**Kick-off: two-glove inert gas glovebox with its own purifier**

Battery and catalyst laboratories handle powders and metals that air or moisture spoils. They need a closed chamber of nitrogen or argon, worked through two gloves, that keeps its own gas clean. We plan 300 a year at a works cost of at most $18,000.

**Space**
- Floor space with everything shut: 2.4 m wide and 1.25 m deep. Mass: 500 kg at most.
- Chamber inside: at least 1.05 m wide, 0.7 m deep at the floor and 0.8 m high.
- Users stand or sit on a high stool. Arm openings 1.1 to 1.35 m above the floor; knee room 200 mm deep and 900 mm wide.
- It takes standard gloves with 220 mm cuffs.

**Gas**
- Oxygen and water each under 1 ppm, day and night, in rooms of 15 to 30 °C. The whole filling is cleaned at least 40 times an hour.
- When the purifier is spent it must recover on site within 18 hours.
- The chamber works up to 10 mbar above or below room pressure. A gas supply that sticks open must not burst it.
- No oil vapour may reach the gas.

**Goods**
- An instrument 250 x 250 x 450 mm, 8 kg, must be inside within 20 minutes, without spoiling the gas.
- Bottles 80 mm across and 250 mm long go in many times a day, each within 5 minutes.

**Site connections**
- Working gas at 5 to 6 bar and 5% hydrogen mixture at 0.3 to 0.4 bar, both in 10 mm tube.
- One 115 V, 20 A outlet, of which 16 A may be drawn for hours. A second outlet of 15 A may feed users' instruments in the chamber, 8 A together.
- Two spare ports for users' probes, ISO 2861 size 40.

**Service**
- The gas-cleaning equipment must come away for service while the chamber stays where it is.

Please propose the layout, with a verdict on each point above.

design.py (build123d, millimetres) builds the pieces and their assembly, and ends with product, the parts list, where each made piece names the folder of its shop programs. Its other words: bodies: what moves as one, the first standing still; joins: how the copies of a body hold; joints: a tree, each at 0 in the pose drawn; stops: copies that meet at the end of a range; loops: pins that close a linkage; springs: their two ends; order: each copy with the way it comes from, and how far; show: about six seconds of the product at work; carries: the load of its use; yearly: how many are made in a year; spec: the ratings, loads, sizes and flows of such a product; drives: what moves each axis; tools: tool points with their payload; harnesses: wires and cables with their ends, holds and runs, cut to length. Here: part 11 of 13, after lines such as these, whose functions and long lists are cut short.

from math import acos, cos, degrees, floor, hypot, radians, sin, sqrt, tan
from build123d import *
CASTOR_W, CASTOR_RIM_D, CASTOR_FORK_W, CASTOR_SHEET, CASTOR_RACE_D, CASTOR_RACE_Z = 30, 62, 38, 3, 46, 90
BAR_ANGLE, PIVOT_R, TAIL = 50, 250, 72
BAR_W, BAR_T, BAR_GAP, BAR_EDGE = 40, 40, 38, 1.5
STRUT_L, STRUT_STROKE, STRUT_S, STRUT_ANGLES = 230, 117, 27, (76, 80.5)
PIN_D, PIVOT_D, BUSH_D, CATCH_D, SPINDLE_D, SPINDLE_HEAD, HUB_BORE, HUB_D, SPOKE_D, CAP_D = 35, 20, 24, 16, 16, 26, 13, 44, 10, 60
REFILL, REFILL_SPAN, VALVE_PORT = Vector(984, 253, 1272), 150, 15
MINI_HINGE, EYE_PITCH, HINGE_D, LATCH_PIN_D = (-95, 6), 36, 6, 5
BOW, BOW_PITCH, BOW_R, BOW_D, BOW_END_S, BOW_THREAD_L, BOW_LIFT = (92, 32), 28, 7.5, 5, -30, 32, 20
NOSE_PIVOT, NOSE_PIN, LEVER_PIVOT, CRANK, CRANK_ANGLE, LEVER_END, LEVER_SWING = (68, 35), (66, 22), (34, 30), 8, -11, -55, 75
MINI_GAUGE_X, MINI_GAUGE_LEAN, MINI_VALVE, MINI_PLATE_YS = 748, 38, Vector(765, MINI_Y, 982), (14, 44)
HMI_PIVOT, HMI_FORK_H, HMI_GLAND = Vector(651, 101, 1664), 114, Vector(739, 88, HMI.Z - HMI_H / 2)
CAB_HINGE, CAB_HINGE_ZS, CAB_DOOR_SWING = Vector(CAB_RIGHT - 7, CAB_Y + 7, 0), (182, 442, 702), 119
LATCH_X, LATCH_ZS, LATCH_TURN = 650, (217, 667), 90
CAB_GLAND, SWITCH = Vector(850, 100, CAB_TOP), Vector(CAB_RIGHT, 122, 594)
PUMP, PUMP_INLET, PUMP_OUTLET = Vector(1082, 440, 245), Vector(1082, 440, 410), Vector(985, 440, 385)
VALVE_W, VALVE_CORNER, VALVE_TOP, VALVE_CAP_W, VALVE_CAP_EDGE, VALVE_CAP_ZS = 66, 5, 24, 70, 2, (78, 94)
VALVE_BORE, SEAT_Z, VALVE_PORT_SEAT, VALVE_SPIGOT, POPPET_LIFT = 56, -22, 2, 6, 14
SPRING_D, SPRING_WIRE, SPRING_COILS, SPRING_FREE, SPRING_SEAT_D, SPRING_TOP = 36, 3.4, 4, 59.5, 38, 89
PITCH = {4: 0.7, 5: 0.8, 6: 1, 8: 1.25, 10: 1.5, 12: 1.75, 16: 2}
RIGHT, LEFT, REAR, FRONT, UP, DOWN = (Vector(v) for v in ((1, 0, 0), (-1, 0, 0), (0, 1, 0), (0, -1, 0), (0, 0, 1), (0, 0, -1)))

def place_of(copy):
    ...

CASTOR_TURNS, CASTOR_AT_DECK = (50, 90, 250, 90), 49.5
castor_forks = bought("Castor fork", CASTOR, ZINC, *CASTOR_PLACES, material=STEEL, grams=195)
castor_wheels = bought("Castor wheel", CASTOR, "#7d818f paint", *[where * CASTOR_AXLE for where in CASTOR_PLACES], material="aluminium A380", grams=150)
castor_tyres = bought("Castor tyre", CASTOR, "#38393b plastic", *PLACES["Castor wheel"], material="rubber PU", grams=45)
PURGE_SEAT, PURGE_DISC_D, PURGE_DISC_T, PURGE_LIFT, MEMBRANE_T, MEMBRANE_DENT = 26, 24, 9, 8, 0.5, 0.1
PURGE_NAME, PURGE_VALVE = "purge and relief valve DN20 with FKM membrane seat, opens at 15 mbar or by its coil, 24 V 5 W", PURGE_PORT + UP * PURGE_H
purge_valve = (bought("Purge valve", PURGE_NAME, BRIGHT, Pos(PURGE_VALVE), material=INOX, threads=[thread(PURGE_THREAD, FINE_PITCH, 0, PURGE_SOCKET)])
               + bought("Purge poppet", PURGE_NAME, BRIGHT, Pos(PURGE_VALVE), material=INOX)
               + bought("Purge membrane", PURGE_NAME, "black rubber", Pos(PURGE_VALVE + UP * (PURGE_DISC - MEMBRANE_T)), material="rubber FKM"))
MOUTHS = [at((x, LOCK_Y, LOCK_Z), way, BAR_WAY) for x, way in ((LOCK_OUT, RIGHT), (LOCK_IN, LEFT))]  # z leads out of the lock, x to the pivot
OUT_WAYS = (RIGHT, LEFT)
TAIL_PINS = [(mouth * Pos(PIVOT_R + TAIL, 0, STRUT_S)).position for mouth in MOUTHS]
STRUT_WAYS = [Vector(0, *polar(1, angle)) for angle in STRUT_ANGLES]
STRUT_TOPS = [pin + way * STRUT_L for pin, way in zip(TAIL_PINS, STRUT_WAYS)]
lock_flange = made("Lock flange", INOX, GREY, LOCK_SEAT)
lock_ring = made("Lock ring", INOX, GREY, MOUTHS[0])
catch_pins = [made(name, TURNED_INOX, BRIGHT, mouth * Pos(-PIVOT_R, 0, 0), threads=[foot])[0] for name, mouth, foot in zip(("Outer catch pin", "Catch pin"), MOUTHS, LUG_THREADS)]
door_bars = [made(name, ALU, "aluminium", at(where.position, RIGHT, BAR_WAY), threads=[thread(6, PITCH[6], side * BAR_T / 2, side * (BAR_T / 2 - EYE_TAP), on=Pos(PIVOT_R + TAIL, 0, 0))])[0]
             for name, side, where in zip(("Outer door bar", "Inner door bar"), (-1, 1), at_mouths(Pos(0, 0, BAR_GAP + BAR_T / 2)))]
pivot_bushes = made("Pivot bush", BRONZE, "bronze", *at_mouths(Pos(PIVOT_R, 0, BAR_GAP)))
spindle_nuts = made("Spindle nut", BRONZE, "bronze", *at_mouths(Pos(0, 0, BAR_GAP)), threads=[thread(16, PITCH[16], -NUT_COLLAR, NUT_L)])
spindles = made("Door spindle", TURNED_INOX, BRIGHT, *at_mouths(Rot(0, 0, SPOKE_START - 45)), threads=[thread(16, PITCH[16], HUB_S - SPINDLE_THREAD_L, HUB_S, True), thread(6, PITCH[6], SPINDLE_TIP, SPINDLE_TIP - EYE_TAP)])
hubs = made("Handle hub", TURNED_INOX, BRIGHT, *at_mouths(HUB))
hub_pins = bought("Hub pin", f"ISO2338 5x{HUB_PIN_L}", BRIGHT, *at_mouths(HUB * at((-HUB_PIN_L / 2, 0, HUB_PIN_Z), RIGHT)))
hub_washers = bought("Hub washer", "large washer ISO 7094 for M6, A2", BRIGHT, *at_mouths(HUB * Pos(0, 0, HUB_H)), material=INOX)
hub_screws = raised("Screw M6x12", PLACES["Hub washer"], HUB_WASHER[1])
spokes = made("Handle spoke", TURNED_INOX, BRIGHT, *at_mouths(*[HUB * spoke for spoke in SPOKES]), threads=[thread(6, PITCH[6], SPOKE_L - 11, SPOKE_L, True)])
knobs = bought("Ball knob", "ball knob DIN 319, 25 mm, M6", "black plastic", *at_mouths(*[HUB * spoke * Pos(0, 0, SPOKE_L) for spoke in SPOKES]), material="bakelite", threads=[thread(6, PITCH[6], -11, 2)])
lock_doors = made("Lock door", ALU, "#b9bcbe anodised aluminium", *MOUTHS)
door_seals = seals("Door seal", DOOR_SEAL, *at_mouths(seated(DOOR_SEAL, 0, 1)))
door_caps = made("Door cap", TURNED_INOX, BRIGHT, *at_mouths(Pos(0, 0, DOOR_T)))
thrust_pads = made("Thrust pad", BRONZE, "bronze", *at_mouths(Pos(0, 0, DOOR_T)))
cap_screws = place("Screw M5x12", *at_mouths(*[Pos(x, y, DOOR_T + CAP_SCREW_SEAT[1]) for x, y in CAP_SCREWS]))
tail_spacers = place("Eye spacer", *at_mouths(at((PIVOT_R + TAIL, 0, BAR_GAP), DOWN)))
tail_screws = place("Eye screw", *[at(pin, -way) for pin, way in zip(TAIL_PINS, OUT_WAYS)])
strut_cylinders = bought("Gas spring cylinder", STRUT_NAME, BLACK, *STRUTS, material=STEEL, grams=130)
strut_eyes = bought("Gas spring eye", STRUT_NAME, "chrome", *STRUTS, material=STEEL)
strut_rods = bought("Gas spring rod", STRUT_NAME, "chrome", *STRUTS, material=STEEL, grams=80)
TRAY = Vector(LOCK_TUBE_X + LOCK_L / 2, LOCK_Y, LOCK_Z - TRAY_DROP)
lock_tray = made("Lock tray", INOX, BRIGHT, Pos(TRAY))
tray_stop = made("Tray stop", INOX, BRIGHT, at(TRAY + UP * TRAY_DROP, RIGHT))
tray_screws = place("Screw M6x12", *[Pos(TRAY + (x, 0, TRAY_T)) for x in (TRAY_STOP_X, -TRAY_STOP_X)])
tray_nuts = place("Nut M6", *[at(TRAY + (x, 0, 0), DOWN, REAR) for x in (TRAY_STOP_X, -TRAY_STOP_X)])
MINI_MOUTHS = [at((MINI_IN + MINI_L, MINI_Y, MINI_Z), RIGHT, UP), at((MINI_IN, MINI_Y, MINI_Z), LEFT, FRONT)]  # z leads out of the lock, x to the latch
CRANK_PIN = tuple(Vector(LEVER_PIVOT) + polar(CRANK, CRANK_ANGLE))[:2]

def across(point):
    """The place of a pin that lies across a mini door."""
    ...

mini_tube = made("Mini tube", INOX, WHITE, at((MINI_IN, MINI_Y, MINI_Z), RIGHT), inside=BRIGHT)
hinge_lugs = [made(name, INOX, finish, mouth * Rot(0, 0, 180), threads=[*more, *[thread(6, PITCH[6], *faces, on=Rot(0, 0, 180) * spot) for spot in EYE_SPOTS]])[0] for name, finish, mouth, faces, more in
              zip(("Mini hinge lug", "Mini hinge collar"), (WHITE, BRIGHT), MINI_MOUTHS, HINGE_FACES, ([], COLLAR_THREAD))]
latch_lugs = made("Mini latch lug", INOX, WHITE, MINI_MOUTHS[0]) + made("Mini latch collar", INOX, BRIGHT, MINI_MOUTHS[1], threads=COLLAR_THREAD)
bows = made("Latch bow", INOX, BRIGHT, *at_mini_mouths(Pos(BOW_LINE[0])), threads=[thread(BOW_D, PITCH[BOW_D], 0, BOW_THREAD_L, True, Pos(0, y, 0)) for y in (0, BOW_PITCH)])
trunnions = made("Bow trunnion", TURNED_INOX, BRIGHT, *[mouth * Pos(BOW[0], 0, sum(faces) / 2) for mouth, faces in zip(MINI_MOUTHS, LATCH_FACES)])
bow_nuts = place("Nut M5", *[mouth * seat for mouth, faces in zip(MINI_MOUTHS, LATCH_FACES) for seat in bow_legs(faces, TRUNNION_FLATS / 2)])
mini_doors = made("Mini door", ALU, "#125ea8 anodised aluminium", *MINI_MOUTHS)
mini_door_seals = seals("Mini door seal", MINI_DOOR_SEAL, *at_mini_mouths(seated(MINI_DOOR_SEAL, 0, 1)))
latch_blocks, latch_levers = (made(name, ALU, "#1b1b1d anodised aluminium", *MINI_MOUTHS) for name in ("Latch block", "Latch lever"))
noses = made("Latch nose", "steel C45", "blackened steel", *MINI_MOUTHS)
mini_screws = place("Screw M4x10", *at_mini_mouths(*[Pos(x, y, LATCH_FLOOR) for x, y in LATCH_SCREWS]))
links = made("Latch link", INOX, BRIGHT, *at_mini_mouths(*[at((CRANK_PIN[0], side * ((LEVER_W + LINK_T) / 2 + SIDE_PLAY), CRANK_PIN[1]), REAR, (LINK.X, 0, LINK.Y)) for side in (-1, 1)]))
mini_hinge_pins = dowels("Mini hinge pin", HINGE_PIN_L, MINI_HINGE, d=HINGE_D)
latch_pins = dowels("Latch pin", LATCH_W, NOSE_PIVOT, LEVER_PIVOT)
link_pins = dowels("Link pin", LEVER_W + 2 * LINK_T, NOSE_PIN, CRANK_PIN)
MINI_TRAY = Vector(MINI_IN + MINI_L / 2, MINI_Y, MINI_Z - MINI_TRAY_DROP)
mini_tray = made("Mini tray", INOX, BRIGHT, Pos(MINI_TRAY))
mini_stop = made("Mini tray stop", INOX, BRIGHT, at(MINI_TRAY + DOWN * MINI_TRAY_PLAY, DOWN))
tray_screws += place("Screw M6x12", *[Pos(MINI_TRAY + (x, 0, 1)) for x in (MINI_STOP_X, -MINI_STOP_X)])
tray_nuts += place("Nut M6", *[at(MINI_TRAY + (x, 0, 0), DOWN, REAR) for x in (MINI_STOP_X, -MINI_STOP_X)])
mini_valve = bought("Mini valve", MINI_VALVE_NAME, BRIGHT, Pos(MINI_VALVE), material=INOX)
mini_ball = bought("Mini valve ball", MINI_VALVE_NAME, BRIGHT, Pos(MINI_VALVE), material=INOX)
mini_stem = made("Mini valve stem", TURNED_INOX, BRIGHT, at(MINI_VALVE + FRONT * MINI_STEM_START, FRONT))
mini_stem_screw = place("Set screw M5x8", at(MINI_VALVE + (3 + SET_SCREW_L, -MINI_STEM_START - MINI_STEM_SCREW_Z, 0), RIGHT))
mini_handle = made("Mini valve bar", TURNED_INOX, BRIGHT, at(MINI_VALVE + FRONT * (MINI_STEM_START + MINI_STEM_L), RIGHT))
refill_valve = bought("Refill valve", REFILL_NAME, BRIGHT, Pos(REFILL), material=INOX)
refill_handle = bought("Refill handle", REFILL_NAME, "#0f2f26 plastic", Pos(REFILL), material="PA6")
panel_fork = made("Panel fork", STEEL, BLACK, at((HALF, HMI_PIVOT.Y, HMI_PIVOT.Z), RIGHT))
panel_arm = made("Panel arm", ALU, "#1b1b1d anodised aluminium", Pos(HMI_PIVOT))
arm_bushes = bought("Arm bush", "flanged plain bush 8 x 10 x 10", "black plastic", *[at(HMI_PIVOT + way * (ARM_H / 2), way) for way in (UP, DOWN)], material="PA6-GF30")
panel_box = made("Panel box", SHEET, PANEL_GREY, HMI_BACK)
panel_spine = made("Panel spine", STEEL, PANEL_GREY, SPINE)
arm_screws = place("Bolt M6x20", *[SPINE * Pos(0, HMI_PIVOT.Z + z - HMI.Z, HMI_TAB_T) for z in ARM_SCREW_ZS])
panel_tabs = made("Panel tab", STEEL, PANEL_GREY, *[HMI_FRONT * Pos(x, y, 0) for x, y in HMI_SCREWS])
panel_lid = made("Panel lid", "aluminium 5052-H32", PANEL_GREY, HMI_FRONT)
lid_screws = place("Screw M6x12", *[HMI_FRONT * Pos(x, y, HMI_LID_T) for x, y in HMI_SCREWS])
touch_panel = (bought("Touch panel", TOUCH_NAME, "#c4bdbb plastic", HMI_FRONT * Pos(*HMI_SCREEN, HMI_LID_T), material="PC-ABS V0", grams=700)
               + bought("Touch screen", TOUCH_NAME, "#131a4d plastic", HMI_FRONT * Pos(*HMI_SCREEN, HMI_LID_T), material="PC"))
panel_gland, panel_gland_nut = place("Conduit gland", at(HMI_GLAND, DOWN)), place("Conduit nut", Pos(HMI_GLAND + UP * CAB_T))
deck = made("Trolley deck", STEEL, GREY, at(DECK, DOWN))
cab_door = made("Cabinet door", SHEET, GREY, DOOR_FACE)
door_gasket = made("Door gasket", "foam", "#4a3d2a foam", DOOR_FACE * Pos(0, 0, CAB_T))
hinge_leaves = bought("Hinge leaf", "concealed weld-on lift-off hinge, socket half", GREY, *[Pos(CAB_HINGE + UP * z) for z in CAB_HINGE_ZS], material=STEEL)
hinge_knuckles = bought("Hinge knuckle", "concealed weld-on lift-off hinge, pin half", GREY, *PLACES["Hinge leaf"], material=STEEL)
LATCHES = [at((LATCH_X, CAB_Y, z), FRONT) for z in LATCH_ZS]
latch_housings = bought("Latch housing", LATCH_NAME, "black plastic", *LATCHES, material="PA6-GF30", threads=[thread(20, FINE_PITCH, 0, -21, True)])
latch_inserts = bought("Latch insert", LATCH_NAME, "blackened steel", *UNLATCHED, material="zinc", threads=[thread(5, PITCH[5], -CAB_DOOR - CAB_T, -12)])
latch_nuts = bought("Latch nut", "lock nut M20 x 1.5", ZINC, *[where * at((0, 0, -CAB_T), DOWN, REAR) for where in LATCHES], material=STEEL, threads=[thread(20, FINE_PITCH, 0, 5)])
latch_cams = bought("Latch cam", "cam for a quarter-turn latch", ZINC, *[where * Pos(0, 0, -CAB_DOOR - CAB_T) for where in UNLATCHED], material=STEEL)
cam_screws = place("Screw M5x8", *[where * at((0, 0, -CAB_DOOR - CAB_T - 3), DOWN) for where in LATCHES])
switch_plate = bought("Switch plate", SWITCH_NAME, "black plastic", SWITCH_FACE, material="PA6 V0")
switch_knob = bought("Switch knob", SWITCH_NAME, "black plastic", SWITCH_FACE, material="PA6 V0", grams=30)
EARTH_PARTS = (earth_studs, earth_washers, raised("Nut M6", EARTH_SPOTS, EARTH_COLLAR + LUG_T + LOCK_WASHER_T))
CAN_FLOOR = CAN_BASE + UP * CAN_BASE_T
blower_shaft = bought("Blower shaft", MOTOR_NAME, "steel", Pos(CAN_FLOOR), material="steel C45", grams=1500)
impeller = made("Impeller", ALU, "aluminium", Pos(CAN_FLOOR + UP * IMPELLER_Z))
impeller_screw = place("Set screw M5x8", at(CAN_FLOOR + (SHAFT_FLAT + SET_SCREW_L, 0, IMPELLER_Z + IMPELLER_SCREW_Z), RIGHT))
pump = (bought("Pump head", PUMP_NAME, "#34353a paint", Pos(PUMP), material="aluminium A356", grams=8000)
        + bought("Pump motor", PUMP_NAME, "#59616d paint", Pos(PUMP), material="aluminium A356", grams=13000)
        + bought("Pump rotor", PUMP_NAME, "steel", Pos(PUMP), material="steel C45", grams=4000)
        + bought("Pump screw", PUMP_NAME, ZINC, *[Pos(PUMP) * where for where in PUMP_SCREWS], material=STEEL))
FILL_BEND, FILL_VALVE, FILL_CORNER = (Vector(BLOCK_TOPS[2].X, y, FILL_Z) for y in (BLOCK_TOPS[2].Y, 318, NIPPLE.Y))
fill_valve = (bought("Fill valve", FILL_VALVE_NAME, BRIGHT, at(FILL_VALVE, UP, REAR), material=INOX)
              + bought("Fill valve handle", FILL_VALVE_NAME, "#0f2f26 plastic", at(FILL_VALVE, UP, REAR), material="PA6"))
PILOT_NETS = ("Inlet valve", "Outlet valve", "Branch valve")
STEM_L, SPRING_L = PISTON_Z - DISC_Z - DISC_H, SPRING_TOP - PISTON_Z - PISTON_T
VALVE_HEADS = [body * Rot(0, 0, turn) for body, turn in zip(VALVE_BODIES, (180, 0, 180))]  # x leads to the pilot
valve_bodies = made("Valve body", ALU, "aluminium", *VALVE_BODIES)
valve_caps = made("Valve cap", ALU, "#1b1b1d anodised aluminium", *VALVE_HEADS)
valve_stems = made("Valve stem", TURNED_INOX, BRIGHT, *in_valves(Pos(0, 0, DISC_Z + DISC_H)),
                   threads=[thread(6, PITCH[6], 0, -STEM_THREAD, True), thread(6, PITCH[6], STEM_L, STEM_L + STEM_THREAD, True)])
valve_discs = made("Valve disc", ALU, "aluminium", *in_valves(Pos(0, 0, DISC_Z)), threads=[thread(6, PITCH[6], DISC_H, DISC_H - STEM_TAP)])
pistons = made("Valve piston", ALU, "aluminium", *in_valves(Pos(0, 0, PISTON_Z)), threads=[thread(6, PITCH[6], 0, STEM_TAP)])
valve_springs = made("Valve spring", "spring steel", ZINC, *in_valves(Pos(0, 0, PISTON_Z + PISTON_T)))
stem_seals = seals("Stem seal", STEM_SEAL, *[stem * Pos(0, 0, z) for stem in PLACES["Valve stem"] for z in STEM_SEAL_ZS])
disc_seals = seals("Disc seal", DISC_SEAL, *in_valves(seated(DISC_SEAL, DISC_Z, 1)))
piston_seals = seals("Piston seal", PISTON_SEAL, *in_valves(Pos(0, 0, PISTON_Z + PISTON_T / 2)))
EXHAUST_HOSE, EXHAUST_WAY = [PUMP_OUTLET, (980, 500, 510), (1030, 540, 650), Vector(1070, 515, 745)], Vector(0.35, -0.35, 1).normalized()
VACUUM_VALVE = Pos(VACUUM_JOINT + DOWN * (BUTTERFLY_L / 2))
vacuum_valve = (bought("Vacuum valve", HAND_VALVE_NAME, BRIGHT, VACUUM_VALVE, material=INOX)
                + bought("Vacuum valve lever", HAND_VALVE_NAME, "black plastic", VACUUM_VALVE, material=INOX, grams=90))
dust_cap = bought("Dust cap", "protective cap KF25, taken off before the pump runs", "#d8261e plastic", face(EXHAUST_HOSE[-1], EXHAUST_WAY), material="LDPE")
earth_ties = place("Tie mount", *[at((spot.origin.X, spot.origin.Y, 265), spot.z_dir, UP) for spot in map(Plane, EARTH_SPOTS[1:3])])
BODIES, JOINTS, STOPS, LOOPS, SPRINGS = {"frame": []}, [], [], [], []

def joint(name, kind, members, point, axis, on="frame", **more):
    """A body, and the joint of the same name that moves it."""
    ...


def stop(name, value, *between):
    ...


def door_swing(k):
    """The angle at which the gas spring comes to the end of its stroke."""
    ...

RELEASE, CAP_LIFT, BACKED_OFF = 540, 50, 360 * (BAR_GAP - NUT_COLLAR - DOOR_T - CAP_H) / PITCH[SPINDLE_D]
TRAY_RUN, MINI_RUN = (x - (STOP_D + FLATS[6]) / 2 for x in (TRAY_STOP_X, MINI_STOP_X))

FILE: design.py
for k, side in enumerate(("outer", "inner")):
    one, two, four, six = (slice(n * k, n * k + n) for n in (1, 2, 4, 6))
    door, spindle, strut = f"{side} door", f"{side} spindle", f"{side} gas spring"
    joint(door, "hinge", door_bars[one] + pivot_bushes[one] + spindle_nuts[one] + tail_spacers[one] + tail_screws[one], (MOUTHS[k] * Pos(PIVOT_R, 0, BAR_GAP + BAR_T / 2)).position, LEFT,
          range=[0, door_swing(k)], after={spindle: RELEASE}, holds_by=[strut_cylinders[k], strut_rods[k]])
    joint(spindle, "screw", spindles[one] + hubs[one] + hub_pins[one] + hub_washers[one] + hub_screws[one] + spokes[four] + knobs[four], MOUTHS[k].position, OUT_WAYS[k], door, pitch=PITCH[SPINDLE_D], range=[0, BACKED_OFF])
    stop(spindle, 0, lock_doors[k], (lock_ring + lock_flange)[k])
    stop(spindle, BACKED_OFF, door_caps[k], spindle_nuts[k])
    joint(f"{side} door swivel", "hinge", lock_doors[one] + door_seals[one] + door_caps[one] + thrust_pads[one] + cap_screws[four], MOUTHS[k].position, OUT_WAYS[k], spindle)
    joint(strut, "hinge", strut_cylinders[one] + strut_eyes[one], STRUT_TOPS[k], RIGHT)
    joint(f"{strut} rod", "slide", strut_rods[one], TAIL_PINS[k], -STRUT_WAYS[k], strut, range=[0, STRUT_STROKE])
    LOOPS.append({"between": [f"{strut} rod", door], "at": TAIL_PINS[k], "axis": RIGHT})
    stop(door, 0, door_bars[k], catch_pins[k])
    stop(door, door_swing(k), strut_cylinders[k], strut_rods[k])
    flap, lever, link, nose, bow, pin_way = *(f"{side} mini {part}" for part in ("door", "lever", "link", "nose", "bow")), Plane(MINI_MOUTHS[k]).y_dir
    hinge_at, lever_at, crank_at, nose_at, link_at = ((MINI_MOUTHS[k] * across(point)).position for point in (MINI_HINGE, LEVER_PIVOT, CRANK_PIN, NOSE_PIVOT, NOSE_PIN))
    joint(flap, "hinge", mini_doors[one] + mini_door_seals[one] + latch_blocks[one] + latch_pins[two] + mini_screws[six] + mini_hinge_pins[one], hinge_at, -pin_way,
          range=[0, 90], after={lever: LEVER_SWING, bow: BOW_LIFT}, holds_by="hand")
    joint(bow, "hinge", trunnions[one] + bows[one] + bow_nuts[four], place_of(trunnions[k]).position, pin_way, range=[0, BOW_LIFT], after={lever: LEVER_SWING}, holds_by="hand")
    joint(lever, "hinge", latch_levers[one], lever_at, pin_way, flap, range=[0, LEVER_SWING], after={flap: 0}, holds_by="hand")  # shut, the seal keeps it past centre
    joint(link, "hinge", links[two] + link_pins[two], crank_at, pin_way, lever)
    joint(nose, "hinge", noses[one], nose_at, pin_way, flap)
    LOOPS.append({"between": [link, nose], "at": link_at, "axis": pin_way})
    stop(lever, 0, latch_levers[k], latch_blocks[k])
    stop(lever, LEVER_SWING, latch_levers[k], latch_blocks[k])
    stop(bow, 0, bow_nuts[four][0], latch_lugs[k])
    stop(bow, BOW_LIFT, bow_nuts[four][0], latch_lugs[k])
    stop(flap, 90, mini_doors[k], hinge_lugs[k])
    stop(flap, 0, mini_doors[k], mini_tube[0])
# In use only the door on the side of the run is open, never both
joint("large tray", "slide", lock_tray + tray_screws[:2] + tray_nuts[:2], TRAY, RIGHT, range=[-TRAY_RUN, TRAY_RUN],
      after={"outer spindle": RELEASE, "inner spindle": RELEASE, "outer door": door_swing(0), "inner door": door_swing(1)})
joint("mini tray", "slide", mini_tray + tray_screws[2:] + tray_nuts[2:], MINI_TRAY, RIGHT, range=[-MINI_RUN, MINI_RUN],
      after={f"{side} mini {part}": value for side in ("outer", "inner") for part, value in (("lever", LEVER_SWING), ("bow", BOW_LIFT), ("door", 90))})
for name, run, pin, nuts in (("large tray", TRAY_RUN, tray_stop, tray_nuts[:2]), ("mini tray", MINI_RUN, mini_stop, tray_nuts[2:])):
    stop(name, -run, nuts[0], *pin)
    stop(name, run, nuts[1], *pin)
joint("vacuum valve", "hinge", vacuum_valve[1:], VACUUM_VALVE.position, RIGHT, range=[0, 90], holds_by=vacuum_valve)
joint("refill valve", "hinge", refill_handle, REFILL, FRONT, range=[0, 90], holds_by=refill_valve + refill_handle)
joint("mini valve", "hinge", mini_ball + mini_stem + mini_stem_screw + mini_handle, MINI_VALVE, FRONT, range=[-90, 90], holds_by=mini_valve + mini_ball)
joint("fill valve", "hinge", fill_valve[1:], FILL_VALVE, RIGHT, range=[0, 90], holds_by=fill_valve)
for k, (name, head) in enumerate(zip(map(str.lower, PILOT_NETS), map(Plane, VALVE_HEADS))):
    poppet = [valve_stems[k], valve_discs[k], pistons[k], disc_seals[k], piston_seals[k], *stem_seals[2 * k:2 * k + 2]]
    joint(name, "slide", poppet, head.offset(VALVE_TOP).origin, -head.z_dir, range=[0, POPPET_LIFT])
    stop(name, 0, pistons[k], valve_caps[k])
    stop(name, POPPET_LIFT, valve_discs[k], valve_bodies[k])
    SPRINGS.append({"copy": valve_springs[k], "from": ["frame", head.offset(SPRING_TOP).origin], "to": [name, head.offset(SPRING_TOP - SPRING_L).origin]})
joint("purge valve", "slide", purge_valve[1:], PURGE_VALVE + UP * PURGE_SEAT, UP, range=[0, PURGE_LIFT], holds_by="load")
stop("purge valve", 0, *purge_valve[::2])
stop("purge valve", PURGE_LIFT, *purge_valve[:2])
joint("blower", "hinge", blower_shaft + impeller + impeller_screw, CAN_FLOOR, UP)
joint("pump", "hinge", pump[2:3], PUMP, REAR)
joint("dust cap", "slide", dust_cap, EXHAUST_HOSE[-1], EXHAUST_WAY, range=[0, CAP_LIFT], loose=True)
joint("touch panel", "hinge", panel_arm + arm_bushes + panel_box + panel_spine + arm_screws + panel_tabs + panel_lid + lid_screws + touch_panel + panel_gland + panel_gland_nut, HMI_PIVOT, DOWN,
      range=[-90, 80], holds_by=panel_fork + arm_bushes[:1])
joint("cabinet door", "hinge", cab_door + door_gasket + hinge_knuckles + latch_housings + latch_nuts + [names[2] for names in EARTH_PARTS] + earth_ties[1:], CAB_HINGE + UP * CAB_HINGE_ZS[1], UP,
      range=[0, CAB_DOOR_SWING], lifts_off=True, after={"lower latch": 0, "upper latch": 0})
for k, name in enumerate(("lower latch", "upper latch")):
    joint(name, "hinge", [latch_inserts[k], latch_cams[k], cam_screws[k]], LATCHES[k].position, REAR, "cabinet door", range=[0, LATCH_TURN], holds_by=[latch_housings[k], latch_inserts[k]])
stop("cabinet door", CAB_DOOR_SWING, cab_door[0], hinge_leaves[0])
joint("main switch", "hinge", switch_knob, SWITCH, LEFT, range=[0, 90], holds_by=switch_plate + switch_knob)  # the detent is the switch's own

for k, (fork, hub, tyre, turn) in enumerate(zip(castor_forks, castor_wheels, castor_tyres, CASTOR_TURNS), 1):
    swivel, pivot = f"castor swivel {k}", place_of(fork).position + UP * CASTOR_RACE_Z
    ends = [CASTOR_AT_DECK - turn, 360 - CASTOR_AT_DECK - turn] if pivot.X > 0 else []  # the right pair goes all round only with the trolley rolled away
    joint(swivel, "hinge", [fork], pivot, UP, **({"range": ends} if ends else {}))
    joint(f"castor wheel {k}", "hinge", [hub, tyre], place_of(hub).position, Plane(place_of(hub)).z_dir, swivel)
    for end in ends:
        stop(swivel, end, tyre, deck[0])
